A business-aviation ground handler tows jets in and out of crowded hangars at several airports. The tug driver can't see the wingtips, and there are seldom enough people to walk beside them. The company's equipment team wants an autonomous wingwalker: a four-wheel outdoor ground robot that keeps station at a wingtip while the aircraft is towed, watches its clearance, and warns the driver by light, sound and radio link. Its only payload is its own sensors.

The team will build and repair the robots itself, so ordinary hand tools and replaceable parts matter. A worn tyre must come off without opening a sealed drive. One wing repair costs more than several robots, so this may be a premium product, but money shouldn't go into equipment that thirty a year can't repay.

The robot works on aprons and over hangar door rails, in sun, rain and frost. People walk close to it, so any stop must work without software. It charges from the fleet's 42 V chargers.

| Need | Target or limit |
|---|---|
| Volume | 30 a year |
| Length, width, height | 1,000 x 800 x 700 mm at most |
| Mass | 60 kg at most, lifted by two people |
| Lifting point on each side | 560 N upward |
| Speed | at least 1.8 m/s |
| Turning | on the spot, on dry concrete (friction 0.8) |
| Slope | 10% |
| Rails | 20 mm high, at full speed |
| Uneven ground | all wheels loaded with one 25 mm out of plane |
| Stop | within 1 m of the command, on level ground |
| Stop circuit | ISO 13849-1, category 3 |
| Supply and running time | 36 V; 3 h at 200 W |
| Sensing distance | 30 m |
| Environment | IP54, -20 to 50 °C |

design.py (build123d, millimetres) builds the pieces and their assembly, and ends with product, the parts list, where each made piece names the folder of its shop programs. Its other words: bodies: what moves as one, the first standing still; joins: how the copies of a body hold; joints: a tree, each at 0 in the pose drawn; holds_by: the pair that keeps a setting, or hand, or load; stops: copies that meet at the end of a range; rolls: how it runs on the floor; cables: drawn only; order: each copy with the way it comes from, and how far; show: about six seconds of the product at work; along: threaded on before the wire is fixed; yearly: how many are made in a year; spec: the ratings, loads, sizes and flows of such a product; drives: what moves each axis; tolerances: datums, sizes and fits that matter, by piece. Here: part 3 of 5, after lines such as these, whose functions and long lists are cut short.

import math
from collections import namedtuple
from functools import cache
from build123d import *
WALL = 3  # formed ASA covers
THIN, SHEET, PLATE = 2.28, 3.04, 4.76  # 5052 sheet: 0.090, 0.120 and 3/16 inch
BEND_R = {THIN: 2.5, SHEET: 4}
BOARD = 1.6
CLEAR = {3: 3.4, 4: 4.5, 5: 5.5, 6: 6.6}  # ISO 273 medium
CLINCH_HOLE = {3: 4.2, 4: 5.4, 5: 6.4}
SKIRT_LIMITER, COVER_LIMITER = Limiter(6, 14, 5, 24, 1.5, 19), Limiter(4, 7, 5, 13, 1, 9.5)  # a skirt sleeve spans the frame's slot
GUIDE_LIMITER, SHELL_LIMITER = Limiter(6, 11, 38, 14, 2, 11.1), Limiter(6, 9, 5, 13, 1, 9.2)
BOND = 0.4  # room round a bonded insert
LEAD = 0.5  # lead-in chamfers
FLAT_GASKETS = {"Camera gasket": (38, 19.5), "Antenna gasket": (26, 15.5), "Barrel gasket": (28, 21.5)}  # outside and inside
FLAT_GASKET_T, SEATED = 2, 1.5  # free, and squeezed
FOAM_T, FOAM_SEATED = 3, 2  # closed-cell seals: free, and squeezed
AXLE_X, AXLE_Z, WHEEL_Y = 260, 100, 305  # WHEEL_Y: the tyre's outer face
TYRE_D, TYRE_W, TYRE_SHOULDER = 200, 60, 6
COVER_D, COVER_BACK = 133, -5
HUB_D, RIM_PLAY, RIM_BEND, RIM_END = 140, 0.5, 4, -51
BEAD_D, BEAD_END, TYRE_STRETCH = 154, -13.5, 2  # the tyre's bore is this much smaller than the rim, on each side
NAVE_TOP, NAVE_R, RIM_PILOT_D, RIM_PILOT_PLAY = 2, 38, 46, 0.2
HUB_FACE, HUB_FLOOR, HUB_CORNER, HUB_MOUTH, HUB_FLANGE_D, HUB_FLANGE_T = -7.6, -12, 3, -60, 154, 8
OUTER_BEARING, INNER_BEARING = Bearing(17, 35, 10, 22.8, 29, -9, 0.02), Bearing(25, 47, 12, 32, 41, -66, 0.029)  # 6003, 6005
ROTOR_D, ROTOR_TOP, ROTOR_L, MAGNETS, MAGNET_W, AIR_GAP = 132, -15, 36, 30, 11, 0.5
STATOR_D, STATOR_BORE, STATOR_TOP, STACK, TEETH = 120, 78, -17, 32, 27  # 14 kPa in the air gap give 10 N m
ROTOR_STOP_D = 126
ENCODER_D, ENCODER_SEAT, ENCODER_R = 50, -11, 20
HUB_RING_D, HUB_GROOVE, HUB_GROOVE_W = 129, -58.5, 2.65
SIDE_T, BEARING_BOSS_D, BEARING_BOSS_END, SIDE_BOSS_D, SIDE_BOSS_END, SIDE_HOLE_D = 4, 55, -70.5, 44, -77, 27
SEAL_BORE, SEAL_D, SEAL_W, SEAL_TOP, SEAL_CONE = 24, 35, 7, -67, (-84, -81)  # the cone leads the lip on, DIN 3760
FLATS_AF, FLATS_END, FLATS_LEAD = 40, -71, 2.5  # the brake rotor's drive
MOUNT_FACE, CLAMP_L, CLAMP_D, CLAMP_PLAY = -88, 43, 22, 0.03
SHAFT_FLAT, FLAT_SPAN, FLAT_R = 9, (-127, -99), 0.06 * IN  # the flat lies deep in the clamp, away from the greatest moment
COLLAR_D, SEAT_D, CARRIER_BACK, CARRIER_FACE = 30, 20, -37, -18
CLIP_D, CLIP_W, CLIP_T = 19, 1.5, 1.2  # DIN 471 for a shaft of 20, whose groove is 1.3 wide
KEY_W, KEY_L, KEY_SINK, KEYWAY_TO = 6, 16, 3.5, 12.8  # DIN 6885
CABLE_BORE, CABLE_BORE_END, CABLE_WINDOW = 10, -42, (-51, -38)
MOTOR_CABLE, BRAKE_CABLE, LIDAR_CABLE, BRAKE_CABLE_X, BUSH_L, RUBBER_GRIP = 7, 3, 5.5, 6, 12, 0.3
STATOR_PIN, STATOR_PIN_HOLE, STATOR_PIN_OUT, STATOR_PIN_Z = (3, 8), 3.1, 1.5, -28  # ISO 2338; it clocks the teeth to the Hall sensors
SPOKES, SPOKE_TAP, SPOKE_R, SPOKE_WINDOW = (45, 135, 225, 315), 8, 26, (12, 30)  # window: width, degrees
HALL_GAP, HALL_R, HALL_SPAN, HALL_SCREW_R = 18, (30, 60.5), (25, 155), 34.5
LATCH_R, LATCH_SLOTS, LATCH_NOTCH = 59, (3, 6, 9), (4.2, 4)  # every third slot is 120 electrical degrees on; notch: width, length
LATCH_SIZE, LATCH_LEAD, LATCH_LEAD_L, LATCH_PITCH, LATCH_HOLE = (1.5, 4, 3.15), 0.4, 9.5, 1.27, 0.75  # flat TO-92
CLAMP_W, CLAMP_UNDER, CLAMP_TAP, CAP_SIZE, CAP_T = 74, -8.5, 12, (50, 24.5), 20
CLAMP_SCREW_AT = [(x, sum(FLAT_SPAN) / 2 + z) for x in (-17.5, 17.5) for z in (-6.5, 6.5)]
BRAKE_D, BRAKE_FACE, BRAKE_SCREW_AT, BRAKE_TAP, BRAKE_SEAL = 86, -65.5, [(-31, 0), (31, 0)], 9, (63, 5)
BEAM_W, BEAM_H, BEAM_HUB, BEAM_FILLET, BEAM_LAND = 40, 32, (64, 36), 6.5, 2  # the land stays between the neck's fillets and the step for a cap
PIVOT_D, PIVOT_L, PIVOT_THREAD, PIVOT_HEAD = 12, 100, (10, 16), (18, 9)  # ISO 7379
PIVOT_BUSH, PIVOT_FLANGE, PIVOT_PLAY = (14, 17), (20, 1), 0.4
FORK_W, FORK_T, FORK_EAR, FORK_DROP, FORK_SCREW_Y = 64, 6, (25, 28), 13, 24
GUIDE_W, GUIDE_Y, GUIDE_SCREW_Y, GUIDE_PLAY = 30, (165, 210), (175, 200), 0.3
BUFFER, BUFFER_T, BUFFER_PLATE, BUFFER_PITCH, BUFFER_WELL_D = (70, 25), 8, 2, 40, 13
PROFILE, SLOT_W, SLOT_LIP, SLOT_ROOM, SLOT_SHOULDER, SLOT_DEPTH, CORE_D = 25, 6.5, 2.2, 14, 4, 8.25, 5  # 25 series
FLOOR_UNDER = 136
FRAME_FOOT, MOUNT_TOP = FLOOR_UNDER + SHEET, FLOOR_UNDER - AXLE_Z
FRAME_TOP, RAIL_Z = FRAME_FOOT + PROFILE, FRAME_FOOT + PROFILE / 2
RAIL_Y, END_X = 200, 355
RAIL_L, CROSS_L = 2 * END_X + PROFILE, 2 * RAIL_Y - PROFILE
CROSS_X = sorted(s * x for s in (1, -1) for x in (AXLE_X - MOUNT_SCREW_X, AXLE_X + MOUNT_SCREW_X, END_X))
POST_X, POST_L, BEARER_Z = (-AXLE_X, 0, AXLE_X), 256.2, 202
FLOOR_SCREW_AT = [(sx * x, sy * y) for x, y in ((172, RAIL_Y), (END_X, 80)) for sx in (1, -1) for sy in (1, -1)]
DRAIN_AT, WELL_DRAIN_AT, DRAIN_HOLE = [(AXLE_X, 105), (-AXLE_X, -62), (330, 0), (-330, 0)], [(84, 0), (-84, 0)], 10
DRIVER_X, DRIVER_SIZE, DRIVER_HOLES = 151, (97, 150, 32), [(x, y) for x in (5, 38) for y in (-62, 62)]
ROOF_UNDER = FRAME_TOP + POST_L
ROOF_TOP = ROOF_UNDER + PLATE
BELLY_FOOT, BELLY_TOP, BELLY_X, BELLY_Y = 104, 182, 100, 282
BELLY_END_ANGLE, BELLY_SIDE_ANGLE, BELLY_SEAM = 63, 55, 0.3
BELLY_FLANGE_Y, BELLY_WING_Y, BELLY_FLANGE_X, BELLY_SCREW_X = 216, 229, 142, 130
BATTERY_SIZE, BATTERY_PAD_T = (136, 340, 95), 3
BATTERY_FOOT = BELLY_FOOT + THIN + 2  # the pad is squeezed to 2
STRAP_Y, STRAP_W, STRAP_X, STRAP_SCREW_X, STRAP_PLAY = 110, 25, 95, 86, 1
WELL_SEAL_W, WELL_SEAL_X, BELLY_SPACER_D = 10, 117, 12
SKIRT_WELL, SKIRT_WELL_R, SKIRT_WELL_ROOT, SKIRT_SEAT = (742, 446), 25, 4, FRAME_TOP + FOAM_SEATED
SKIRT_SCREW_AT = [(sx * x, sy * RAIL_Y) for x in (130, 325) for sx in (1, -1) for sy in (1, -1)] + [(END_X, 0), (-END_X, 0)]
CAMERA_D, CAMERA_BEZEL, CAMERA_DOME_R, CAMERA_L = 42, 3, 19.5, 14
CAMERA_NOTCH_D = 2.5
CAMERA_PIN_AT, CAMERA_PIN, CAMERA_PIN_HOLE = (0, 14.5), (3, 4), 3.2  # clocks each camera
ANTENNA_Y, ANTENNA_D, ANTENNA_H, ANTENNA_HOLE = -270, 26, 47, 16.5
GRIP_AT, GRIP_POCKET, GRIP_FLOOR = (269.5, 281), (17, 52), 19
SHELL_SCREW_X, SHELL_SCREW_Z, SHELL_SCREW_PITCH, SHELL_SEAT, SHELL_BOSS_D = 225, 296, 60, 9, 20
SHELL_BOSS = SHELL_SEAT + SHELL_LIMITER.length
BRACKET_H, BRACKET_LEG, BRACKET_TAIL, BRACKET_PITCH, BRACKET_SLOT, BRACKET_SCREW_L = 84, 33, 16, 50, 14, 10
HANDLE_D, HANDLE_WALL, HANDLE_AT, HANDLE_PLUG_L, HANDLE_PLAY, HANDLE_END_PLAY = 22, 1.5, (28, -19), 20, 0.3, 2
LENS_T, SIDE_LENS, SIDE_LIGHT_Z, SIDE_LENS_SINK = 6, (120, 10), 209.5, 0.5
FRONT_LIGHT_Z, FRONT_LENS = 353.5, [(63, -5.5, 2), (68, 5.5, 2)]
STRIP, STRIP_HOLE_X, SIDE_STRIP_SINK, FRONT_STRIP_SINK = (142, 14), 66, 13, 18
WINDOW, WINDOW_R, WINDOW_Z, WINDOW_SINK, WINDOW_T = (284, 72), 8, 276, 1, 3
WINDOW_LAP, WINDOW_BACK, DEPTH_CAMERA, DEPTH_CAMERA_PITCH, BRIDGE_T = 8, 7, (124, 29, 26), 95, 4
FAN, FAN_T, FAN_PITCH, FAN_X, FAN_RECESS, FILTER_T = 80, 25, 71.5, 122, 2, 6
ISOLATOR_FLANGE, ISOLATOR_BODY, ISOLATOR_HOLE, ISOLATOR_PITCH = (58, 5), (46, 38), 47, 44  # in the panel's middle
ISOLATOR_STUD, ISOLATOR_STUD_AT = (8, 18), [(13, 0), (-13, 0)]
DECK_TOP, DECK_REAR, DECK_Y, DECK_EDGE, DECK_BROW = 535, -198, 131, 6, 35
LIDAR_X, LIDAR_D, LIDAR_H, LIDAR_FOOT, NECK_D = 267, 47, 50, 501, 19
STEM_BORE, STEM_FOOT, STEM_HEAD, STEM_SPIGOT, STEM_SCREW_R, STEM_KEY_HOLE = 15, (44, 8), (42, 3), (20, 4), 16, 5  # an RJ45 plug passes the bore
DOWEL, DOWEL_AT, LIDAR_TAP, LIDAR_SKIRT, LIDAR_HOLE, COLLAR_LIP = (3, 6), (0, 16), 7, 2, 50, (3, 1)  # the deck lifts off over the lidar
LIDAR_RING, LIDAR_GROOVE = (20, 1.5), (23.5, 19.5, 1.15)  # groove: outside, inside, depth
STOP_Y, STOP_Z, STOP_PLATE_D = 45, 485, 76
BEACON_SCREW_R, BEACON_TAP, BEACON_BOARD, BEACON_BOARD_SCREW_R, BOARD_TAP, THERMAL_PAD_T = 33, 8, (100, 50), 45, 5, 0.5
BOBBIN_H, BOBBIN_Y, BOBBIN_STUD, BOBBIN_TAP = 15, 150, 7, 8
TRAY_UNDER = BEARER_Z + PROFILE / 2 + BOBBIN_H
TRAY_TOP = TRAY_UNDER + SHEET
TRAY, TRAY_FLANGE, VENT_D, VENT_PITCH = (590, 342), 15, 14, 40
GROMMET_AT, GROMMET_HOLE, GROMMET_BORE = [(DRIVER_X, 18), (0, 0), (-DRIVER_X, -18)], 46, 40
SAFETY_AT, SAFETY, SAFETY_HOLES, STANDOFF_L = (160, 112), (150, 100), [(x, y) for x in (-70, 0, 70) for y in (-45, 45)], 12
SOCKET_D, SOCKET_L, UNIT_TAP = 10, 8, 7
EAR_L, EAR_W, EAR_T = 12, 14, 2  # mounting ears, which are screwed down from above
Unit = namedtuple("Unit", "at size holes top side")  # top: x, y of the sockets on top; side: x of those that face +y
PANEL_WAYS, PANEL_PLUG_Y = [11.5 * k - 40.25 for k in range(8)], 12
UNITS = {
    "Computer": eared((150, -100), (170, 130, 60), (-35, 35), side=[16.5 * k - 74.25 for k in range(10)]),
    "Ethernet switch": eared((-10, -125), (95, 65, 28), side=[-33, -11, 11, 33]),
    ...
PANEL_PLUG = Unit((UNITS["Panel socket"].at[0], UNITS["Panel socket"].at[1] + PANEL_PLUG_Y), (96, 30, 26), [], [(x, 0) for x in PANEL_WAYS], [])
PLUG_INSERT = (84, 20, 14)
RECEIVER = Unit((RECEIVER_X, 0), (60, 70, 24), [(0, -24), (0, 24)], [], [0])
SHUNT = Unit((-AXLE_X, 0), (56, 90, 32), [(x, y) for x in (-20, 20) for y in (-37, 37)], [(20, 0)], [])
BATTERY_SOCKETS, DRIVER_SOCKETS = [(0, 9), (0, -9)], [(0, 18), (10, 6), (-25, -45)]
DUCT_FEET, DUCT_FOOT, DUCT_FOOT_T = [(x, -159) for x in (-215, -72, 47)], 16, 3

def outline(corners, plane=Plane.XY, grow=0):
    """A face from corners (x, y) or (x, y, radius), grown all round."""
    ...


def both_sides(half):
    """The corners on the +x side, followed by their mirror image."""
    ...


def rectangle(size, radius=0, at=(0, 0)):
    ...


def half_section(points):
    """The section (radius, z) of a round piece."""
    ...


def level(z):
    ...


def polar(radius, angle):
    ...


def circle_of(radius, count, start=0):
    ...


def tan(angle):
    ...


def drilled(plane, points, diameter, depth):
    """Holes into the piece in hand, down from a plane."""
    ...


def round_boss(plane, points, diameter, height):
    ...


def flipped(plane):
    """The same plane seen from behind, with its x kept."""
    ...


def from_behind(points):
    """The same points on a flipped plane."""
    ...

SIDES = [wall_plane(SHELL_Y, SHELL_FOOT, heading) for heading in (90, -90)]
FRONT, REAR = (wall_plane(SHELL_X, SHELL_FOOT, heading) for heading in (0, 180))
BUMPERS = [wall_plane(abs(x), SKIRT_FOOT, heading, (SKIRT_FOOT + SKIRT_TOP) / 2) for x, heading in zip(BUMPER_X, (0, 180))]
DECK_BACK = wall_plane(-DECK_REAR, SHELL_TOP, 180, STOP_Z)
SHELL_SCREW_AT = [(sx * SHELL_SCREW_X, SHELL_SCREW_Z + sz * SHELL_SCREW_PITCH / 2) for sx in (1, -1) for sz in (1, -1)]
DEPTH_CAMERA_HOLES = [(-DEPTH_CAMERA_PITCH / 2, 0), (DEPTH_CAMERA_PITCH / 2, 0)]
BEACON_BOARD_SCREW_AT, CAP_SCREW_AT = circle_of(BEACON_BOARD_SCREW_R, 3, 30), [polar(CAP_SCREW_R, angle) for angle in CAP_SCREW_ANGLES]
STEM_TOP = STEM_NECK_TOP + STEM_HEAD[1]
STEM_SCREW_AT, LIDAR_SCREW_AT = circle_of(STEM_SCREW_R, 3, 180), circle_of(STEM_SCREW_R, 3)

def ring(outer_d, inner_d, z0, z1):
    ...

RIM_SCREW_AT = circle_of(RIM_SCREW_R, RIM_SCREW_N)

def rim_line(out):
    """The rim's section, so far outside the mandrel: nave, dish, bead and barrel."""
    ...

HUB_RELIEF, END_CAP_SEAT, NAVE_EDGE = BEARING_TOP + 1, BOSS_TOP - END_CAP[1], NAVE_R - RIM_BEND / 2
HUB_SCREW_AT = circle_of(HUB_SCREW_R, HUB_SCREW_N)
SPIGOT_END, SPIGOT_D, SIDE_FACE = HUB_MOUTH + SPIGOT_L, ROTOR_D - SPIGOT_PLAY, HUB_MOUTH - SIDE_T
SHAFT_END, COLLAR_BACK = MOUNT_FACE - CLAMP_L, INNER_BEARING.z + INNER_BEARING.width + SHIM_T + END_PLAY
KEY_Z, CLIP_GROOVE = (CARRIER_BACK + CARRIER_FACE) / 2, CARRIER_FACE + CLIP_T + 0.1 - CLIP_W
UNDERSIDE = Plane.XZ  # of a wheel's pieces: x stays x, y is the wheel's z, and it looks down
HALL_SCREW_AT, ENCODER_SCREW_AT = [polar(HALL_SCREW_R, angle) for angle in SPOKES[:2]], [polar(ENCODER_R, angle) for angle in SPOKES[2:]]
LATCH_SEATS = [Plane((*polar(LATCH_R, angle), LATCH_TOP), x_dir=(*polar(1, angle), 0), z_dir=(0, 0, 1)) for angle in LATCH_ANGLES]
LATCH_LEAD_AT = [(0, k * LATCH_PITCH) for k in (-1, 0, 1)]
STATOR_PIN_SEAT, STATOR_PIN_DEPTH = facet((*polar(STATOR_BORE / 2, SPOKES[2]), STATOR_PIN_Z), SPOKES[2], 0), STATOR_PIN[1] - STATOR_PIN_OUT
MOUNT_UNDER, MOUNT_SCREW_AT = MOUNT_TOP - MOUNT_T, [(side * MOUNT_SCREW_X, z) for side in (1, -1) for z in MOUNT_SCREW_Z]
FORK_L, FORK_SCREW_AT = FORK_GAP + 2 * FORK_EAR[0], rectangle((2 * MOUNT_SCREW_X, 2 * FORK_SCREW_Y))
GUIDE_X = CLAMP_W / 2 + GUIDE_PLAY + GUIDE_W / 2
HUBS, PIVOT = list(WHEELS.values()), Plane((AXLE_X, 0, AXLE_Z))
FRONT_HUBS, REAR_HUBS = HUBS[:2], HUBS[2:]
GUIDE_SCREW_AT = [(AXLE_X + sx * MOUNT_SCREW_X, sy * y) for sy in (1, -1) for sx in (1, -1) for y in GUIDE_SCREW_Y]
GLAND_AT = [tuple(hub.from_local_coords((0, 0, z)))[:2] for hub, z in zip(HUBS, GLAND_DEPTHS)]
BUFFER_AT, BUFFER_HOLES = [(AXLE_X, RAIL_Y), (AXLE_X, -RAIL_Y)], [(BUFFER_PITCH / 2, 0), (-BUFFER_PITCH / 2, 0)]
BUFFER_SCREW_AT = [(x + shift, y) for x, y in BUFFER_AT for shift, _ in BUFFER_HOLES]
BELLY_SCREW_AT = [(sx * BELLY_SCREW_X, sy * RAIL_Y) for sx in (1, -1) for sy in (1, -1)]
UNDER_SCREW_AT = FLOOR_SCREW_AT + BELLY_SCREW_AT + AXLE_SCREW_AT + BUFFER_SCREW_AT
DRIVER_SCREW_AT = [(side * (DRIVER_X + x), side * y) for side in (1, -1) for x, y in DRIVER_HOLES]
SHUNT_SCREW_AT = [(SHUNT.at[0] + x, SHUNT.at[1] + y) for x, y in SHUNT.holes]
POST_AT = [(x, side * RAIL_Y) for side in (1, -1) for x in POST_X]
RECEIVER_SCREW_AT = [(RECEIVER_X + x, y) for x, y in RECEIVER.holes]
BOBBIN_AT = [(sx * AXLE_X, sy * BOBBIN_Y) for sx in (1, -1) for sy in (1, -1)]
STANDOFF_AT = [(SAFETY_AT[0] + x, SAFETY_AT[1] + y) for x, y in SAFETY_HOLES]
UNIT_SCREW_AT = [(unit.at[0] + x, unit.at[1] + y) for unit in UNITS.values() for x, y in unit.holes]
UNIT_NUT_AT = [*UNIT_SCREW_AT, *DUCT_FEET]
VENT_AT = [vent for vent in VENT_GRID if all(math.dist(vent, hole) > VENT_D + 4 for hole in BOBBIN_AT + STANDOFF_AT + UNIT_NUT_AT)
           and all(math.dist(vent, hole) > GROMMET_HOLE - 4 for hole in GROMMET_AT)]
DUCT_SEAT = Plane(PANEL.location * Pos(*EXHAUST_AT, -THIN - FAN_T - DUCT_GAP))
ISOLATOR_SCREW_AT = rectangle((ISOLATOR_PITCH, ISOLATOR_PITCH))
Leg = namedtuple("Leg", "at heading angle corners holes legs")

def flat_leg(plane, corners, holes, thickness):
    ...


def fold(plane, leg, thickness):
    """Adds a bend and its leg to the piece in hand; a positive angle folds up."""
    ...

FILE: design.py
def belly_blank():
    """The pan's bottom, and its two end walls and two side walls."""
    radius, angles = BEND_R[THIN], (BELLY_END_ANGLE, BELLY_SIDE_ANGLE)
    half_x, half_y = (reach - (radius + THIN) * tan(angle / 2) for reach, angle in zip((BELLY_X, BELLY_Y), angles))

    def wall_edge(angle, other_half, other_angle):
        """Corners up a wall's edge, which stays clear of the inner face of its neighbour."""
        rise, start = polar(1, angle)[1], radius * tan(angle / 2)
        top = (BELLY_TOP - BELLY_FOOT - THIN) / rise - start
        return [(other_half, 0), *[(other_half + radius * tan(other_angle / 2) + (s + start) * rise / tan(other_angle) - BELLY_SEAM, s) for s in (THIN, top)]]

    cos, sin = polar(1, BELLY_END_ANGLE)
    step = (FLOOR_UNDER - FOAM_SEATED - THIN - BELLY_FOOT - (2 * radius + THIN) * (1 - cos)) / sin
    root = half_x + (2 * radius + THIN) * sin + step * cos
    flange = Leg((0, step), 90, -BELLY_END_ANGLE, both_sides([(BELLY_FLANGE_Y, 0), (BELLY_FLANGE_Y, BELLY_FLANGE_X - root, 5)]),
                 [(side * RAIL_Y, BELLY_SCREW_X - root, CLEAR[6] + 1, 0) for side in (1, -1)], [])
    end_edge = wall_edge(BELLY_END_ANGLE, half_y, BELLY_SIDE_ANGLE)
    end_wall = both_sides([*end_edge, (BELLY_WING_Y, end_edge[-1][1]), (BELLY_WING_Y, step - THIN, 2), (BELLY_FLANGE_Y, step - THIN, 2), (BELLY_FLANGE_Y, step)])
    side_wall = both_sides(wall_edge(BELLY_SIDE_ANGLE, half_x, BELLY_END_ANGLE))
    legs = [Leg(polar(half_x, heading), heading, BELLY_END_ANGLE, end_wall, [], [flange]) for heading in (0, 180)]
    legs += [Leg(polar(half_y, heading), heading, BELLY_SIDE_ANGLE, side_wall, [], []) for heading in (90, 270)]
    return rectangle((2 * half_x, 2 * half_y)), [(*at, CLEAR[6], 0) for at in STRAP_SCREW_AT] + [(*at, DRAIN_HOLE, 0) for at in WELL_DRAIN_AT], legs


STRAP_SCREW_AT = [(sx * STRAP_SCREW_X, sy * STRAP_Y) for sy in (1, -1) for sx in (1, -1)]
BATTERY_TOP = BATTERY_FOOT + BATTERY_SIZE[2]


def strap_blank():
    radius, inner = BEND_R[THIN], BATTERY_SIZE[0] / 2 + STRAP_PLAY
    drop, root = BATTERY_TOP - BELLY_FOOT - 2 * THIN - 2 * radius, inner + THIN + radius
    foot = Leg((0, drop), 90, 90, both_sides([(STRAP_W / 2, 0), (STRAP_W / 2, STRAP_X - root, 3)]), [(0, STRAP_SCREW_X - root, CLINCH_HOLE[5], 0)], [])
    return rectangle((2 * (inner - radius), STRAP_W)), [], [Leg(polar(inner - radius, heading), heading, -90, both_sides([(STRAP_W / 2, 0), (STRAP_W / 2, drop)]), [], [foot]) for heading in (0, 180)]


BRACKET_REACH = round(SIDES[0].from_local_coords((0, SHELL_SCREW_Z, -SHELL_BOSS)).Y - RAIL_Y)
BRACKET_X = AXLE_X - PROFILE / 2


def bracket_blank():
    """y = 0 is the face that meets the hatch frame; the slots take up the wall's draft, and the web gives as the shell grows in the sun."""
    corner = BEND_R[SHEET] + SHEET
    leg = Leg((0, -corner), 90, 90, both_sides([(BRACKET_H / 2, 0), (BRACKET_H / 2, BRACKET_LEG - corner, 5)]),
              [(side * SHELL_SCREW_PITCH / 2, BRACKET_X - SHELL_SCREW_X - corner, CLINCH_HOLE[5], 0) for side in (1, -1)], [])
    web = both_sides([(BRACKET_H / 2, -BRACKET_REACH - BRACKET_TAIL, 5), (BRACKET_H / 2, -corner)])
    slots = [(side * BRACKET_PITCH / 2, -BRACKET_REACH, CLEAR[6], BRACKET_SLOT) for side in (1, -1)]
    return web, slots + [(*at, CLEAR[6], 0) for at in both_sides([HANDLE_AT])], [leg]


def tray_blank():
    """The flanges stiffen the span between the bobbins."""
    holes = [(BOBBIN_AT, CLEAR[6]), (UNIT_NUT_AT, CLINCH_HOLE[4]), (STANDOFF_AT, CLINCH_HOLE[3]), (GROMMET_AT, GROMMET_HOLE), (VENT_AT, VENT_D)]
    flange = both_sides([(TRAY[0] / 2, 0), (TRAY[0] / 2, TRAY_FLANGE, 5)])
    return rectangle(TRAY), [(x, y, diameter, 0) for points, diameter in holes for x, y in points], [Leg(polar(TRAY[1] / 2, heading), heading, 90, flange, [], []) for heading in (90, 270)]


def bent(blank, thickness):
    corners, holes, legs = blank
    with BuildPart() as sheet:
        flat_leg(Plane.XY, corners, holes, thickness)
        for leg in legs:
            fold(Plane.XY, leg, thickness)
    return sheet.part


def make_belly_pan():
    """The black trough between the wheels, in which the battery lies."""
    return bent(belly_blank(), THIN)


def make_battery_strap():
    return bent(strap_blank(), THIN)


def make_shell_bracket():
    return bent(bracket_blank(), SHEET)


HANDLE_SPAN, HANDLE_BORE = 2 * (BRACKET_X - SHEET), HANDLE_D - 2 * HANDLE_WALL
HANDLE_L, HANDLE_PLUG_D = HANDLE_SPAN - HANDLE_END_PLAY, HANDLE_BORE - HANDLE_PLAY
HANDLE_PLUG_OUTSIDE = [(HANDLE_PLUG_D / 2 - 2 * LEAD, HANDLE_PLUG_L), (HANDLE_PLUG_D / 2, HANDLE_PLUG_L - 2 * LEAD), (HANDLE_PLUG_D / 2, 0)]


def make_handle():  # a bar behind each hatch, by which two people lift the robot with both hands
    return ring(HANDLE_D, HANDLE_BORE, 0, HANDLE_L)


def make_handle_plug():  # the handle is bonded to one and slides on the other, which leaves the brackets free to give
    with BuildPart() as plug:
        revolve(half_section([(0, HANDLE_PLUG_L), *HANDLE_PLUG_OUTSIDE, (0, 0)]), Axis.Z)
        drilled(level(HANDLE_PLUG_L), [(0, 0)], 6, HANDLE_PLUG_L)
    return plug.part


def make_electronics_plate():
    return bent(tray_blank(), SHEET)


def make_battery_pad():
    with BuildPart() as pad:
        extrude(outline(rectangle(BATTERY_SIZE[:2], 6)), BATTERY_PAD_T)
    return pad.part


WELL_WALL_H = FLOOR_UNDER - BELLY_FOOT - THIN - FOAM_SEATED
WELL_WALL_FOOT = BELLY_X - THIN * tan(BELLY_END_ANGLE / 2) - BOND
WELL_WALL_TOP = WELL_WALL_FOOT + WELL_WALL_H / tan(BELLY_END_ANGLE)


def make_well_wall():  # shuts the battery's well under each rail
    with BuildPart() as wall:
        extrude(outline(both_sides([(WELL_WALL_FOOT, 0, 3), (WELL_WALL_TOP, WELL_WALL_H)])), PLATE)
    return wall.part


def make_well_seal():  # one ring on the pan's two flanges and the two well walls
    inside = (2 * WELL_SEAL_X, 2 * RAIL_Y - WELL_SEAL_W)
    with BuildPart() as seal:
        extrude(outline(rectangle(inside), grow=WELL_SEAL_W), FOAM_T)
        for x, y in BELLY_SCREW_AT:
            extrude(outline(rectangle((2 * (BELLY_FLANGE_X - BELLY_SCREW_X), 2 * WELL_SEAL_W), 2, (x, y))), FOAM_T)
        extrude(outline(rectangle(inside, 2)), FOAM_T, mode=Mode.SUBTRACT)
        drilled(level(FOAM_T), BELLY_SCREW_AT, BELLY_SPACER_D - RUBBER_GRIP, FOAM_T)
    return seal.part


# ================================================================ Bare boards, all
def make_safety_board():
    with BuildPart() as board:
        extrude(outline(rectangle(SAFETY, 3)), BOARD)
        drilled(level(BOARD), SAFETY_HOLES, 3.2, BOARD)
    return board.part


def make_strip_board():
    with BuildPart() as board:
        extrude(outline(rectangle(STRIP, 2)), BOARD)
        drilled(level(BOARD), [(-STRIP_HOLE_X, 0), (STRIP_HOLE_X, 0)], 3.2, BOARD)
    return board.part


def beacon_disc(thickness):
    with BuildPart() as disc:
        add(ring(*BEACON_BOARD, 0, thickness))
        drilled(level(thickness), BEACON_BOARD_SCREW_AT, 3.2, thickness)
    return disc.part


def make_beacon_board():
    return beacon_disc(BOARD)


def hall_blank():
    with BuildPart() as board:
        revolve(half_section(rectangle((HALL_R[1] - HALL_R[0], BOARD), at=(sum(HALL_R) / 2, BOARD / 2))).rotate(Axis.Z, HALL_SPAN[0]), Axis.Z, HALL_SPAN[1] - HALL_SPAN[0])
        drilled(level(BOARD), HALL_SCREW_AT, 3.2, BOARD)
    return board.part


def make_hall_board():
    with BuildPart() as board:
        add(hall_blank())
        drilled(level(BOARD), [tuple(seat.from_local_coords(lead))[:2] for seat in LATCH_SEATS for lead in LATCH_LEAD_AT], LATCH_HOLE, BOARD)
    return board.part


# ================================================================ Bought fasteners and bearings
def hexagon(plane, across_flats, height, mode=Mode.ADD):
    with BuildSketch(plane) as sketch:
        RegularPolygon(across_flats / 2, 6, major_radius=False)
    extrude(sketch.sketch, height, dir=plane.z_dir, mode=mode)


def screw(head, size, length, key):
    """A head's section over a plain shank, with a hexagon socket."""
    top = max(z for _, z in head)
    with BuildPart() as part:
        revolve(half_section([(0, -length), (size * 0.4, -length), (size / 2, size * 0.1 - length), *head, (0, top)]), Axis.Z)
        hexagon(level(top), key, -size * 0.4, Mode.SUBTRACT)
    return part.part


def cap_screw(size, length):  # ISO 4762
    head, key = {3: (5.5, 2.5), 5: (8.5, 4), 6: (10, 5)}[size]
    return screw([(size / 2, 0), (head / 2, 0), (head / 2, size * 0.9), (head * 0.45, size)], size, length, key)


def button_screw(size, length):  # ISO 7380
    head, key = {3: (5.7, 2), 4: (7.6, 2.5), 5: (9.5, 3), 6: (10.5, 4)}[size]
    return screw([(size / 2, 0), (head / 2, 0), (head / 2, size * 0.08), (head * 0.45, size * 0.22), (key * 0.62, size * 0.55)], size, length, key)


def make_bracket_screw():  # ISO 7380-2 M6; its flange spans the bracket's slot
    return screw([(3, 0), (6.8, 0), (6.8, 1.2), (5, 1.2), (2.5, 3.3)], 6, BRACKET_SCREW_L, 4)


def countersunk_screw(size, length):  # ISO 10642
    return screw([(size / 2, -0.62 * size), (1.12 * size, 0)], size, length, {3: 2, 6: 4}[size])


def make_tapping_screw():
    return screw([(1.45, 0), (2.75, 0), (2.75, 1.4), (1.8, 2.4)], 2.9, 9.5, 2)


def make_shoulder_screw():  # ISO 7379; the front axle's pivot
    (size, length), (head_d, head_h), radius = PIVOT_THREAD, PIVOT_HEAD, (PIVOT_D - 0.04) / 2
    return screw([(size / 2, -PIVOT_L), (radius, -PIVOT_L), (radius, 0), (head_d / 2, 0), (head_d / 2, head_h - LEAD), (head_d / 2 - LEAD, head_h)], size, PIVOT_L + length, 6)


def make_pivot_bush():
    with BuildPart() as bush:
        round_boss(Plane.XY, [(0, 0)], *PIVOT_FLANGE)
        round_boss(Plane.XY, [(0, 0)], PIVOT_BUSH[0], PIVOT_FLANGE[1] - PIVOT_BUSH[1])
        drilled(level(PIVOT_FLANGE[1]), [(0, 0)], PIVOT_D + 0.04, PIVOT_BUSH[1])
    return bush.part

def make_buffer():
    """Rubber on a steel plate, with its screws' heads sunk. A 20 mm rail leaves the beam 4 short of it; a strike of 3.6 kN is 2.4 MPa."""
    with BuildPart() as buffer:
        extrude(outline(rectangle(BUFFER, 2)), -BUFFER_T)
        drilled(Plane.XY, BUFFER_HOLES, CLEAR[6], BUFFER_PLATE)
        drilled(level(-BUFFER_PLATE), BUFFER_HOLES, BUFFER_WELL_D, BUFFER_T)
    return buffer.part


def make_drain_valve():
    """Pushed into its hole from below; its lips are drawn shut."""
    with BuildPart() as valve:
        revolve(half_section([(0, -5), (2, -5), (5, -1.5), (7, -1.5), (7, 0), ((DRAIN_HOLE + RUBBER_GRIP) / 2, 0), ((DRAIN_HOLE + RUBBER_GRIP) / 2, SHEET), (3.5, SHEET), (3.5, -1), (0, -4)]), Axis.Z)
    return valve.part


def ball_track(bearing, play, mode):
    with Locations((0, 0, bearing.width / 2)):
        Torus(bearing.inner_ring / 2 + 1.5, bearing.width / 4 + play, mode=mode)


def inner_ring(bearing):
    with BuildPart() as part:
        add(ring(bearing.inner_ring, bearing.bore, 0, bearing.width))
        ball_track(bearing, 0.03, Mode.SUBTRACT)
    return part.part


def outer_ring(bearing):
    """With its two seals, which lie under its faces."""
    with BuildPart() as part:
        add(ring(bearing.d, bearing.relief, 0, bearing.width))
        add(ring(bearing.relief, bearing.inner_ring + 0.4, LEAD, bearing.width - LEAD))
        ball_track(bearing, 0, Mode.ADD)
    return part.part


def make_slot_nut():
    """z = 0 is the profile's face, and x runs along the slot."""
    section = both_sides([(4.2, -SLOT_LIP - 4.2), (6.5, -SLOT_SHOULDER), (6.5, -SLOT_LIP)])
    with BuildPart() as nut:
        extrude(outline(section, Plane.YZ), 8, both=True)
        drilled(Plane.XY, [(0, 0)], 6, SLOT_DEPTH)
    return nut.part


def clinch_nut(size):
    with BuildPart() as nut:
        round_boss(Plane.XY, [(0, 0)], {4: 7.9, 5: 8.7}[size], 2)
        round_boss(Plane.XY, [(0, 0)], CLINCH_HOLE[size], -0.9)
        drilled(level(2), [(0, 0)], size, 3)
    return nut.part


LOCK_NUT_T = 5


def lock_nut(size):
    with BuildPart() as nut:
        hexagon(Plane.XY, size + 4, LOCK_NUT_T)
        drilled(level(LOCK_NUT_T), [(0, 0)], size, LOCK_NUT_T)
    return nut.part


def o_ring(bore, cord=2):
    with BuildPart() as part:
        Torus((bore + cord) / 2, cord / 2)
    return part.part


def puck(diameter, height, edge):
    """A dowel pin or a disc magnet."""
    with BuildPart() as part:
        round_boss(Plane.XY, [(0, 0)], diameter, height)
        chamfer(part.edges().filter_by(GeomType.CIRCLE), edge)
    return part.part


def make_shaft_grommet():
    length, width = CABLE_WINDOW[1] - CABLE_WINDOW[0] + RUBBER_GRIP, CABLE_BORE + LEAD + RUBBER_GRIP
    with BuildPart() as grommet:
        with BuildSketch(UNDERSIDE.offset(-COLLAR_D / 2)):
            with Locations((0, sum(CABLE_WINDOW) / 2)):
                SlotOverall(length, width, rotation=90)
                SlotOverall(length - 2.6, width - 2.6, rotation=90, mode=Mode.SUBTRACT)
        extrude(amount=5)
    return grommet.part


def make_key():
    with BuildPart() as key:
        with BuildSketch():
            SlotOverall(KEY_L, KEY_W, rotation=90)
        extrude(amount=KEY_W)
    return key.part


def make_circlip():
    with BuildPart() as clip:
        add(ring(CLIP_D + 5, CLIP_D, 0, CLIP_T))
        extrude(outline(rectangle((10, 4), 1.5, (0, CLIP_D / 2 + 2.2))), CLIP_T)
        extrude(outline(rectangle((2, CLIP_D), at=(0, CLIP_D / 2))), CLIP_T, mode=Mode.SUBTRACT)
        drilled(level(CLIP_T), [(-3, CLIP_D / 2 + 2.2), (3, CLIP_D / 2 + 2.2)], 2, CLIP_T)
    return clip.part


def make_bobbin():
    with BuildPart() as bobbin:
        revolve(half_section([(0, -BOBBIN_STUD), (3, -BOBBIN_STUD), (3, 0), (10, 0), (10, 2), (8.5, BOBBIN_H / 2), (10, BOBBIN_H - 2), (10, BOBBIN_H), (0, BOBBIN_H)]), Axis.Z)
        drilled(level(BOBBIN_H), [(0, 0)], 6, BOBBIN_TAP)
    return bobbin.part


def limiter(size):
    with BuildPart() as sleeve:
        round_boss(Plane.XY, [(0, 0)], size.flange_d, size.flange_t)
        round_boss(Plane.XY, [(0, 0)], size.d, -size.length)
        drilled(level(size.flange_t), [(0, 0)], CLEAR[size.screw], size.flange_t + size.length)
    return sleeve.part


def make_grommet():
    bore, hole = GROMMET_BORE / 2, GROMMET_HOLE / 2
    with BuildPart() as grommet:
        revolve(half_section([(bore, -2, 1), (hole + 2, -2, 1), (hole + 2, 0), (hole, 0), (hole, SHEET), (hole + 2, SHEET), (hole + 2, SHEET + 2, 1), (bore, SHEET + 2, 1)]), Axis.Z)
    return grommet.part


GLAND_H, GLAND_THREAD = 24, 9


def make_gland():
    with BuildPart() as gland:
        revolve(half_section([(0, -GLAND_THREAD), (10, -GLAND_THREAD), (10, 8), (11.5, 8), (11.5, GLAND_H, 5), (0, GLAND_H)]), Axis.Z)
        hexagon(Plane.XY, 24, 4)
        for x, cable_d in ((0, MOTOR_CABLE), (BRAKE_CABLE_X, BRAKE_CABLE)):
            drilled(level(GLAND_H), [(x, 0)], cable_d + 0.2, GLAND_H + GLAND_THREAD)
    return gland.part


# ================================================================ Bought wheel parts
def make_tyre():
    """Stretched over the rim's bead on wet cement. The stretch alone holds 800 N at the seat, where the motor's peak torque is 330."""
    tread, lip, recess = TYRE_D / 2, COVER_D / 2 + 0.2, HUB_FLANGE_D / 2 + 1
    bore = [(radius - TYRE_STRETCH, *rest) for radius, *rest in rim_line(THIN)[3:]]
    with BuildPart() as tyre:
        revolve(half_section([(lip, COVER_BACK), (lip, 0), (tread, 0, TYRE_SHOULDER), (tread, -TYRE_W, TYRE_SHOULDER), (recess, -TYRE_W), (recess, RIM_END), *reversed(bore)]), Axis.Z)
        for k in (1, 2, 3):
            add(ring(TYRE_D + 2, TYRE_D - 2, -TYRE_W * k / 4 - 0.75, -TYRE_W * k / 4 + 0.75), mode=Mode.SUBTRACT)
    return tyre.part


YOKE_R, TOOTH_W, TIP_R, COIL_W, COIL_END = 43.5, 5.5, 57.5, 9.8, 4


@cache
def make_stator():
    with BuildPart() as core:
        with BuildSketch(level(STATOR_TOP)):
            Circle(STATOR_D / 2)
            Circle(TIP_R, mode=Mode.SUBTRACT)
            with PolarLocations(STATOR_D / 2, TEETH, start_angle=180 / TEETH):
                Rectangle(8, 2.2, mode=Mode.SUBTRACT)
            with PolarLocations((YOKE_R + TIP_R) / 2, TEETH):
                Rectangle(TIP_R - YOKE_R + 2, TOOTH_W)
            Circle(YOKE_R)
            Circle(STATOR_BORE / 2, mode=Mode.SUBTRACT)
            with PolarLocations(STATOR_BORE / 2, 1, start_angle=SPOKES[2]):
                Rectangle(2 * STATOR_PIN_OUT + BOND, STATOR_PIN_HOLE, mode=Mode.SUBTRACT)
        extrude(amount=-STACK)
        for seat in LATCH_SEATS:
            extrude(outline(rectangle((2 * LATCH_SIZE[0], LATCH_NOTCH[0]), at=(LATCH_SIZE[0] / 2, 0)), seat), -LATCH_NOTCH[1], mode=Mode.SUBTRACT)
    return core.part


def make_hall_sensor():
    """Lies in a slot's mouth, and faces the magnets across the air gap: 0.5 T, against the 5 mT at which it switches."""
    with BuildPart() as sensor:
        extrude(outline(rectangle(LATCH_SIZE[:2])), -LATCH_SIZE[2])
        for at in LATCH_LEAD_AT:
            extrude(outline(rectangle((LATCH_LEAD, LATCH_LEAD), at=at), level(-LATCH_SIZE[2])), -LATCH_LEAD_L)
    return sensor.part


def make_winding():
    middle, back = STATOR_TOP - STACK / 2, STATOR_TOP - STACK
    with BuildPart() as coil:
        extrude(outline(rectangle((COIL_W, STACK + 2 * COIL_END), 3, (0, middle)), Plane.YZ.offset(YOKE_R + 1)), TIP_R - YOKE_R - 2)
        extrude(outline(rectangle((TOOTH_W, STACK), at=(0, middle)), Plane.YZ), STATOR_D, mode=Mode.SUBTRACT)
    with BuildPart() as winding:
        add(ring(2 * YOKE_R + 5, 2 * YOKE_R - 3, back - COIL_END + 0.5, back - 1))  # the phases' links
        with PolarLocations(0, TEETH):
            add(coil.part)
    return winding.part


def make_rotor():
    magnet_r = STATOR_D / 2 + AIR_GAP
    with BuildPart() as rotor:
        with BuildSketch(level(ROTOR_TOP)):
            Circle(ROTOR_D / 2 - 0.025)
            Circle(ROTOR_STOP_D / 2, mode=Mode.SUBTRACT)
            with PolarLocations(magnet_r + 1.5, MAGNETS):
                Rectangle(3, MAGNET_W)
        extrude(amount=-ROTOR_L)
    return rotor.part


ENCODER_HEAD_T = 4


def make_encoder_head():
    with BuildPart() as head:
        revolve(half_section(rectangle((12, ENCODER_HEAD_T), at=(ENCODER_R + 1, CARRIER_FACE + ENCODER_HEAD_T / 2))).rotate(Axis.Z, SPOKES[2] - 18), Axis.Z, SPOKES[3] - SPOKES[2] + 36)
        with Locations(level(CARRIER_FACE + ENCODER_HEAD_T)), Locations(*ENCODER_SCREW_AT):
            CounterSinkHole(CLEAR[3] / 2, 3.36, counter_sink_angle=90)
    return head.part


BRAKE_DISC = (72, -74.5, -72)


def make_brake():
    """A closed housing: its back is piloted and sealed on the shaft, and a lip seal in its front runs on the side plate."""
    disc_d, low, high = BRAKE_DISC
    with BuildPart() as brake:
        add(ring(BRAKE_D, CLAMP_D + CLAMP_PLAY, MOUNT_FACE, BRAKE_FACE))
        for diameter, floor in ((BRAKE_SEAL[0], BRAKE_FACE - BRAKE_SEAL[1]), (BEARING_BOSS_D + 1, low), (SIDE_BOSS_D + 4, SIDE_BOSS_END - 1), (SEAL_BORE + 1, SEAL_CONE[0])):
            drilled(level(BRAKE_FACE), [(0, 0)], diameter, BRAKE_FACE - floor)
        drilled(level(high + 0.2), [(0, 0)], disc_d + 1, high - low + 0.4)
        drilled(flipped(level(MOUNT_FACE)), BRAKE_SCREW_AT, 5, BRAKE_TAP)
    return brake.part


def make_brake_rotor():
    disc_d, low, high = BRAKE_DISC
    with BuildPart() as rotor:
        round_boss(level(low), [(0, 0)], disc_d, high - low)
        with BuildSketch(level(low)):
            Circle(SIDE_BOSS_D / 2 + 0.05)
            Rectangle(2 * SIDE_BOSS_D, FLATS_AF + 0.1, mode=Mode.INTERSECT)
        extrude(amount=high - low, mode=Mode.SUBTRACT)
    return rotor.part


# ================================================================ Bought electrics
def housing(unit, fins=0):
    """A cased unit: its ears or tapped feet, its cooling fins and its sockets."""
    length, width, height = unit.size
    with BuildPart() as case:
        extrude(outline(rectangle((length, width), 5)), height)
        chamfer(case.edges().group_by(Axis.Z)[-1], 1.5)
        for k in range(fins):
            extrude(outline(rectangle((length, 4), at=(0, width / 2 - 9 - 8 * k)), level(height)), -height / 5, mode=Mode.SUBTRACT)
        for x, y in unit.holes:
            if abs(x) > length / 2 or abs(y) > width / 2:
                size, at = ((2 * EAR_L, EAR_W), (math.copysign(length / 2, x), y)) if abs(x) > length / 2 else ((EAR_W, 2 * EAR_L), (x, math.copysign(width / 2, y)))
                extrude(outline(rectangle(size, 3, at)), EAR_T)
                drilled(level(EAR_T), [(x, y)], CLEAR[4], EAR_T)
            else:
                drilled(flipped(Plane.XY), [(x, -y)], 4, UNIT_TAP + 2)
        if unit.top:
            round_boss(level(height), unit.top, SOCKET_D, SOCKET_L)
        if unit.side:
            round_boss(Plane.XZ.offset(-width / 2), [(x, height / 2) for x in unit.side], SOCKET_D, -SOCKET_L)
    return case.part


def make_driver():
    with BuildPart() as driver:
        add(housing(Unit([], DRIVER_SIZE, DRIVER_HOLES, DRIVER_SOCKETS, [])))
        round_boss(Plane.XZ.offset(-DRIVER_SIZE[1] / 2 - SOCKET_L), [(0, DRIVER_SIZE[2] / 2)], 14, DRIVER_SIZE[1] + 2 * SOCKET_L)  # a motor socket at each end
    return driver.part


def keyed_insert():
    """The mating face of the panel's plug, with one corner cut off."""
    x, y = (size / 2 for size in PLUG_INSERT[:2])
    return outline([(x, -y), (x, y - 5), (x - 5, y), (-x, y), (-x, -y)])


def make_panel_socket():
    unit = UNITS["Panel socket"]
    with BuildPart() as socket:
        add(housing(unit))
        extrude(Pos(0, PANEL_PLUG_Y, unit.size[2]) * keyed_insert(), -PLUG_INSERT[2] - 1, mode=Mode.SUBTRACT)
    return socket.part


def make_panel_plug():
    with BuildPart() as hood:
        add(housing(PANEL_PLUG))
        extrude(keyed_insert(), -PLUG_INSERT[2])
    return hood.part


def make_camera_gasket():
    with BuildPart() as gasket:
        add(ring(*FLAT_GASKETS["Camera gasket"], 0, FLAT_GASKET_T))
        drilled(level(FLAT_GASKET_T), [CAMERA_PIN_AT], CAMERA_PIN[0] - RUBBER_GRIP, FLAT_GASKET_T)
    return gasket.part


def make_camera():
    with BuildPart() as camera:
        with Locations((0, 0, CAMERA_BEZEL - 1)):
            Sphere(CAMERA_DOME_R)
        split(bisect_by=level(1), keep=Keep.TOP)
        revolve(half_section([(0, -CAMERA_L - 6), (4, -CAMERA_L - 6), (4, -CAMERA_L), (10, -CAMERA_L), (10, 0), (CAMERA_D / 2, 0), (CAMERA_D / 2, CAMERA_BEZEL, 1), (0, CAMERA_BEZEL)]), Axis.Z)
        drilled(level(CAMERA_BEZEL), circle_of(CAMERA_D / 2, 2), CAMERA_NOTCH_D, CAMERA_BEZEL)
        round_boss(Plane.XY, [CAMERA_PIN_AT], CAMERA_PIN[0], -CAMERA_PIN[1])
    return camera.part


LIDAR_SEAT = LIDAR_SKIRT + STEM_HEAD[1]


def make_lidar():
    with BuildPart() as lidar:
        revolve(half_section([(0, 0), (LIDAR_D / 2, 0, 1.5), (LIDAR_D / 2, LIDAR_H, 5), (0, LIDAR_H)]), Axis.Z)
        drilled(flipped(Plane.XY), [(0, 0)], STEM_HEAD[0] + 0.1, LIDAR_SEAT)
        drilled(flipped(level(LIDAR_SEAT)), from_behind(LIDAR_SCREW_AT), 3, LIDAR_TAP)
        drilled(flipped(level(LIDAR_SEAT)), from_behind([DOWEL_AT]), DOWEL[0] + 0.05, DOWEL[1])
        add(ring(*LIDAR_GROOVE[:2], LIDAR_SEAT, LIDAR_SEAT + LIDAR_GROOVE[2]), mode=Mode.SUBTRACT)
    return lidar.part


def make_lidar_collar():
    """Half of the grommet that shuts the pedestal round the lidar's stem."""
    neck, hole, (reach, lip) = (NECK_D - RUBBER_GRIP) / 2, LIDAR_HOLE / 2, COLLAR_LIP
    with BuildPart() as collar:
        revolve(half_section([(neck, -WALL - lip), (hole + LEAD, -WALL - lip), (hole + LEAD, -WALL), (hole, -WALL), (hole, 0), (hole + reach, 0), (hole + reach - lip, lip), (neck, lip)]), Axis.Z, 180)
    return collar.part


ANTENNA_STUD = 14


def make_antenna():
    r = ANTENNA_D / 2
    with BuildPart() as antenna:
        revolve(half_section([(0, -ANTENNA_STUD), (8, -ANTENNA_STUD), (8, 0), (r + 1, 0), (r + 1, 14), (r, 15), (r, ANTENNA_H, 2), (0, ANTENNA_H)]), Axis.Z)
    return antenna.part


def make_depth_camera():
    with BuildPart() as camera:
        extrude(outline(rectangle(DEPTH_CAMERA[:2], 12)), DEPTH_CAMERA[2])
        drilled(level(DEPTH_CAMERA[2]), [(-47, 0), (-18, 0), (12, 0), (47, 0)], 11, 1)
        drilled(flipped(Plane.XY), DEPTH_CAMERA_HOLES, 4, UNIT_TAP + 2)
    return camera.part


def make_fan():
    with BuildPart() as fan:
        extrude(outline(rectangle((FAN, FAN), 4)), FAN_T)
        add(ring(FAN - 4, 34, 0, FAN_T), mode=Mode.SUBTRACT)
        drilled(level(FAN_T), [(0, 0)], FAN - 4, FAN_RECESS)
        with BuildSketch():
            with PolarLocations(FAN / 3, 4, start_angle=45):
                Rectangle(FAN / 3, 3)
        extrude(amount=3)
        with PolarLocations(26, 7), Locations(Location((0, 0, 13), (50, 0, 0))):
            Box(20, 20, 1)
        drilled(level(FAN_T), rectangle((FAN_PITCH, FAN_PITCH)), 4, FAN_T)
    return fan.part


PANEL_BARREL = 30


def panel_unit(head):
    """A sealed unit for a 22 mm panel hole: the section of its head over an M22 x 1 barrel."""
    with BuildPart() as unit:
        revolve(half_section([(0, -PANEL_BARREL), (9.5, -PANEL_BARREL), (9.5, -14), (11, -14), (11, 0), *head, (0, head[-1][1])]), Axis.Z)
    return unit.part


def make_stop_button():
    return panel_unit([(15, 0), (15, 9), (10, 11), (10, 18), (20, 20), (20, 27, 4), (10, 30)])


def make_isolator():
    """A square flange on a gasket; a barrier stands between its two studs."""
    (flange, flange_t), (body_d, body_l), (stud_d, stud_l) = ISOLATOR_FLANGE, ISOLATOR_BODY, ISOLATOR_STUD
    with BuildPart() as switch:
        extrude(outline(rectangle((flange, flange), 5)), flange_t)
        revolve(half_section([(0, flange_t), (22, flange_t), (22, flange_t + 6, 2), (0, flange_t + 6)]), Axis.Z)
        extrude(outline(rectangle((12, 38), 4), level(flange_t + 6)), 16)
        round_boss(Plane.XY, [(0, 0)], body_d, -body_l)
        round_boss(level(-body_l), ISOLATOR_STUD_AT, stud_d, -stud_l)
        extrude(outline(rectangle((2, 40)), level(-body_l)), -stud_l)
        drilled(level(flange_t), ISOLATOR_SCREW_AT, CLEAR[4], flange_t)
    return switch.part


def make_isolator_gasket():
    with BuildPart() as gasket:
        extrude(outline(rectangle((ISOLATOR_FLANGE[0], ISOLATOR_FLANGE[0]), 5)), FLAT_GASKET_T)
        drilled(level(FLAT_GASKET_T), [(0, 0)], ISOLATOR_BODY[0] - RUBBER_GRIP, FLAT_GASKET_T)
        drilled(level(FLAT_GASKET_T), ISOLATOR_SCREW_AT, 4 - RUBBER_GRIP, FLAT_GASKET_T)
    return gasket.part


def make_push_button():
    return panel_unit([(14.5, 0), (14.5, 8, 1), (11, 8), (11, 9)])


def make_charging_socket():
    return panel_unit([(14, 0), (14, 3), (12, 3), (12, 14, 2)])


def make_sounder():
    with BuildPart() as sounder:
        add(panel_unit([(14.5, 0), (14.5, 10, 2)]))
        drilled(level(10), [(0, 0), *circle_of(7, 6)], 3, 2)
    return sounder.part


# ================================================================ Where each copy stands
def on(plane, points=((0, 0),), z=0, turn=0):
    """Places on a plane, z above it."""
    return [plane.location * Location((x, y, z), (0, 0, turn)) for x, y in points]


def under(plane, points=((0, 0),), z=0, turn=0):
    """The same, upside down."""
    return [place * Rot(180, 0, 0) for place in on(plane, points, z, turn)]


def each(planes, how, *args, **words):
    return [place for plane in planes for place in how(plane, *args, **words)]


def standing(point, z_dir, x_dir):
    return Plane(point, x_dir=x_dir, z_dir=z_dir).location


GROUND, STEM = Plane.XY, Plane((LIDAR_X, 0, ROOF_TOP))
HUB_UNDERSIDES = [Plane(hub.location * UNDERSIDE.location) for hub in HUBS]
BRACKETS = [Plane((sx * BRACKET_X, *tuple(side.from_local_coords((0, SHELL_SCREW_Z, -SHELL_BOSS)))[1:]), x_dir=side.z_dir.cross(Vector(-sx, 0, 0)), z_dir=(-sx, 0, 0))
            for side in SIDES for sx in (1, -1)]
BRACKET_SEATS = [Plane((sx * BRACKET_X, sy * RAIL_Y, bracket.from_local_coords((0, -BRACKET_REACH, 0)).Z), x_dir=(0, 0, 1), z_dir=(-sx, 0, 0))
                 for bracket, (sy, sx) in zip(BRACKETS, [(sy, sx) for sy in (1, -1) for sx in (1, -1)])]
HANDLE_SEATS = [min((Plane(place) for place in on(bracket, both_sides([HANDLE_AT]), SHEET)), key=lambda seat: seat.origin.Z) for bracket in BRACKETS]
BRACKET_HOLES = [(-BRACKET_PITCH / 2, 0), (BRACKET_PITCH / 2, 0)]
PANE = Plane(FRONT.location * Pos(0, WINDOW_Z))
STRIPS = [Plane(wall.location * Pos(0, z, -sink - BOARD)) for wall, z, sink in
          [*[(side, SIDE_LIGHT_Z, SIDE_STRIP_SINK) for side in SIDES], (FRONT, FRONT_LIGHT_Z, FRONT_STRIP_SINK)]]
STOP = Plane(DECK_BACK.location * Pos(-STOP_Y, STOP_Z))
BEACON = level(DECK_TOP)
GRIP_HOLES = [GRIP_AT, (-GRIP_AT[0], GRIP_AT[1])]
RAIL_NUT_AT = [[at for at in UNDER_SCREW_AT if abs(abs(at[1]) - RAIL_Y) < 1], [at for at in SKIRT_SCREW_AT if at[1]]]  # below, above
CROSS_NUT_AT = [[at for at in UNDER_SCREW_AT if abs(at[1]) < RAIL_Y - 1], [at for at in SKIRT_SCREW_AT if not at[1]]]
SCREW_SEAT = PROFILE / 2 - SLOT_DEPTH
SAFETY_UNDER, PLUG_FOOT = TRAY_UNDER + STANDOFF_L, TRAY_TOP + UNITS["Panel socket"].size[2]

PLACES = {
    "Rail": [standing((0, s * RAIL_Y, RAIL_Z), (s, 0, 0), (0, s, 0)) for s in (1, -1)],
    "Cross member": [standing((x, 0, z), (0, 1, 0), (1, 0, 0)) for x, z in [*[(x, RAIL_Z) for x in CROSS_X], (AXLE_X, BEARER_Z), (-AXLE_X, BEARER_Z)]],
    "Post": [standing((x, y, FRAME_TOP + POST_L / 2), (0, 0, 1), (0, y, 0)) for x, y in POST_AT],
    "Frame screw": [standing((x, s * (RAIL_Y + SCREW_SEAT), z), (0, s, 0), (1, 0, 0)) for xs, z in ((CROSS_X, RAIL_Z), ((AXLE_X, -AXLE_X), BEARER_Z)) for s in (1, -1) for x in xs]
    + under(GROUND, POST_AT, RAIL_Z - SCREW_SEAT),
    "Rail nut": under(GROUND, RAIL_NUT_AT[0], FRAME_FOOT) + on(GROUND, RAIL_NUT_AT[1], FRAME_TOP),
    "Cross nut": under(GROUND, CROSS_NUT_AT[0], FRAME_FOOT, 90) + on(GROUND, CROSS_NUT_AT[1], FRAME_TOP, 90) + on(GROUND, BOBBIN_AT, BEARER_Z + PROFILE / 2, 90),
    "Post nut": each(BRACKET_SEATS, on, BRACKET_HOLES),
    "Frame seal": [standing((s * RAIL_L / 2, 0, RAIL_Z), (s, 0, 0), (0, 1, 0)) for s in (1, -1)],
    "Floor pan": on(GROUND, z=FLOOR_UNDER),
    "Floor screw": under(GROUND, FLOOR_SCREW_AT, FLOOR_UNDER),
    "Drain valve": on(GROUND, DRAIN_AT, FLOOR_UNDER) + on(GROUND, WELL_DRAIN_AT, BELLY_FOOT),
    "Cable gland": [standing((*at, FRAME_FOOT), (0, 0, 1), hub.x_dir) for at, hub in zip(GLAND_AT, HUBS)],
    "Gland nut": under(GROUND, GLAND_AT, FLOOR_UNDER),
    "Motor driver": on(GROUND, [(DRIVER_X, 0)], FRAME_FOOT) + on(GROUND, [(-DRIVER_X, 0)], FRAME_FOOT, 180),
    "Driver screw": under(GROUND, DRIVER_SCREW_AT, FLOOR_UNDER),
    "Shunt regulator": on(GROUND, [SHUNT.at], FRAME_FOOT),
    "Shunt screw": under(GROUND, SHUNT_SCREW_AT, FLOOR_UNDER),
    "Belly pan": on(GROUND, z=BELLY_FOOT),
    "Belly screw": under(GROUND, BELLY_SCREW_AT, FLOOR_UNDER - FOAM_SEATED - THIN),
    "Belly spacer": under(GROUND, BELLY_SCREW_AT, FLOOR_UNDER),
    "Well wall": [standing((0, s * (RAIL_Y + PLATE / 2), BELLY_FOOT + THIN), (0, -s, 0), (s, 0, 0)) for s in (1, -1)],
    "Well seal": on(GROUND, z=FLOOR_UNDER - FOAM_SEATED),
    "Battery pad": on(GROUND, z=BELLY_FOOT + THIN),
    "Battery": on(GROUND, z=BATTERY_FOOT),
    "Battery strap": on(GROUND, [(0, STRAP_Y), (0, -STRAP_Y)], BATTERY_TOP),
    "Strap nut": on(GROUND, STRAP_SCREW_AT, BELLY_FOOT + 2 * THIN),
    "Strap screw, thread lock": under(GROUND, STRAP_SCREW_AT, BELLY_FOOT),
    **{name: each(HUBS, on) for name in ("Tyre", "Wheel rim", "Hub cover", "Wheel hub", "Side plate", "Rotor", "Encoder ring", "Shaft seal", "Wheel shaft",
                                         "Stator carrier", "Stator", "Stator winding", "Encoder head", "Brake", "Brake rotor", "Brake seal")},
    "Rim screw, thread lock": each(HUBS, on, RIM_SCREW_AT, NAVE_TOP + THIN),
    "End cap": each(HUBS, on, z=END_CAP_SEAT),
    **{f"Bearing {which} ring": each(HUBS, on, z=OUTER_BEARING.z) for which in ("inner", "outer")},
    **{f"Inboard bearing {which} ring": each(HUBS, on, z=INNER_BEARING.z) for which in ("inner", "outer")},
    "Bearing shim": each(HUBS, on, z=INNER_BEARING.z + INNER_BEARING.width),
    "Hub O-ring": each(HUBS, on, z=HUB_GROOVE + HUB_GROOVE_W / 2),
    "Hub screw, thread lock": each(HUBS, under, HUB_SCREW_AT, SIDE_FACE),
    "Key": each(HUB_UNDERSIDES, on, [(0, KEY_Z)], SEAT_D / 2 - KEY_SINK),
    "Stator pin": [hub.location * place for hub in HUBS for place in on(STATOR_PIN_SEAT, z=-STATOR_PIN_DEPTH)],
    "Shaft grommet": each(HUBS, on),
    "Circlip": each(HUBS, on, z=CARRIER_FACE),
    "Encoder screw, thread lock": each(HUBS, on, ENCODER_SCREW_AT, CARRIER_FACE + ENCODER_HEAD_T),
    "Hall sensor": [hub.location * seat.location for hub in HUBS for seat in LATCH_SEATS],
    "Hall spacer": each(HUBS, under, HALL_SCREW_AT, CARRIER_BACK),
    "Hall board": each(HUBS, on, z=CARRIER_BACK - HALL_GAP - BOARD),
    "Hall screw, thread lock": each(HUBS, under, HALL_SCREW_AT, CARRIER_BACK - HALL_GAP - BOARD),
    "Cable bush": each(HUBS, on, z=SHAFT_END - 2),
    "Clamp cap": each(HUB_UNDERSIDES, on, z=SHAFT_FLAT),
    "Clamp screw, thread lock": each(HUB_UNDERSIDES, on, CLAMP_SCREW_AT, SHAFT_FLAT + CAP_T),
    "Brake screw, thread lock": each(HUBS, under, BRAKE_SCREW_AT, SHAFT_END),
    "Wheel mount": each(REAR_HUBS, on),
    "Mount screw, thread lock": each(HUB_UNDERSIDES[2:], on, MOUNT_SCREW_AT, -MOUNT_UNDER),
    "Axle beam": on(PIVOT),
    "Axle fork": on(PIVOT),
    "Fork screw, thread lock": under(PIVOT, FORK_SCREW_AT, MOUNT_TOP - FORK_T),
    "Pivot bush": [standing((AXLE_X + s * BEAM_HUB[0] / 2, 0, AXLE_Z), (s, 0, 0), (0, 1, 0)) for s in (1, -1)],
    "Shoulder screw": [standing((AXLE_X + FORK_L / 2, 0, AXLE_Z), (1, 0, 0), (0, 1, 0))],

    "Axle guide": [place for sy in (1, -1) for sx in (1, -1) for place in on(PIVOT, [(sx * GUIDE_X, sy * sum(GUIDE_Y) / 2)], MOUNT_TOP - GUIDE_LIMITER.length, 90 - 90 * sx)],
    "Guide sleeve": under(GROUND, GUIDE_SCREW_AT, FLOOR_UNDER - GUIDE_LIMITER.length),
    "Guide screw, thread lock": under(GROUND, GUIDE_SCREW_AT, FLOOR_UNDER - GUIDE_LIMITER.length - GUIDE_LIMITER.flange_t),
    "Axle buffer": on(GROUND, BUFFER_AT, FLOOR_UNDER),
    "Buffer screw, thread lock": under(GROUND, BUFFER_SCREW_AT, FLOOR_UNDER - BUFFER_PLATE),
    "Skirt gasket": on(GROUND, z=FRAME_TOP),
    "Skirt": on(GROUND),
    "Bumper pocket": each(BUMPERS, on),
    "Skirt sleeve": on(GROUND, SKIRT_SCREW_AT, SKIRT_SEAT + WALL),
    "Skirt screw": on(GROUND, SKIRT_SCREW_AT, SKIRT_SEAT + WALL + SKIRT_LIMITER.flange_t),
    "Shell seal": on(GROUND),
    "Rubber bobbin": on(GROUND, BOBBIN_AT, TRAY_UNDER - BOBBIN_H),
    "Electronics plate": on(GROUND, z=TRAY_UNDER),
    "Bobbin screw": on(GROUND, BOBBIN_AT, TRAY_TOP),
    "Grommet": on(GROUND, GROMMET_AT, TRAY_UNDER),
    **{name: on(GROUND, [unit.at], TRAY_TOP) for name, unit in UNITS.items()},
    "Panel plug": on(GROUND, [PANEL_PLUG.at], PLUG_FOOT),
    "Unit nut": under(GROUND, UNIT_NUT_AT, TRAY_UNDER),
    "Unit screw, thread lock": on(GROUND, UNIT_SCREW_AT, TRAY_TOP + EAR_T),
    "Standoff": on(GROUND, STANDOFF_AT, TRAY_UNDER),
    "Safety board": on(GROUND, [SAFETY_AT], SAFETY_UNDER),
    "Safety board screw": on(GROUND, STANDOFF_AT, SAFETY_UNDER + BOARD),
    "Air duct": on(GROUND),
    "Duct seal": on(DUCT_SEAT),
    "Duct screw": on(GROUND, DUCT_FEET, TRAY_TOP + DUCT_FOOT_T),
    "Shell bracket": each(BRACKETS, on),
    "Bracket screw": each(BRACKET_SEATS, on, BRACKET_HOLES, SHEET),
    "Bracket nut": each(SIDES, under, SHELL_SCREW_AT, -SHELL_BOSS - SHEET),
    "Handle": each(HANDLE_SEATS[::2], on),
    "Handle plug": each(HANDLE_SEATS, on),
    "Handle screw": each(HANDLE_SEATS, under, z=-SHEET),
    "Roof plate": on(GROUND, z=ROOF_UNDER),
    "Roof screw": on(GROUND, POST_AT, ROOF_TOP - 0.1),
    "Roof gasket": on(GROUND, z=ROOF_TOP),
    "Satellite receiver": on(GROUND, [RECEIVER.at], ROOF_TOP),
    "Receiver screw": under(GROUND, RECEIVER_SCREW_AT, ROOF_UNDER),
    "Lidar stem": on(STEM),
    "Stem screw": under(STEM, STEM_SCREW_AT, -PLATE),
    "Stem bush": on(STEM, z=-STEM_SPIGOT[1] - 2),
    "Stem dowel": on(STEM, [DOWEL_AT], STEM_TOP - DOWEL[1] / 2) + under(STEM, [DOWEL_AT], DOWEL[1] / 2),
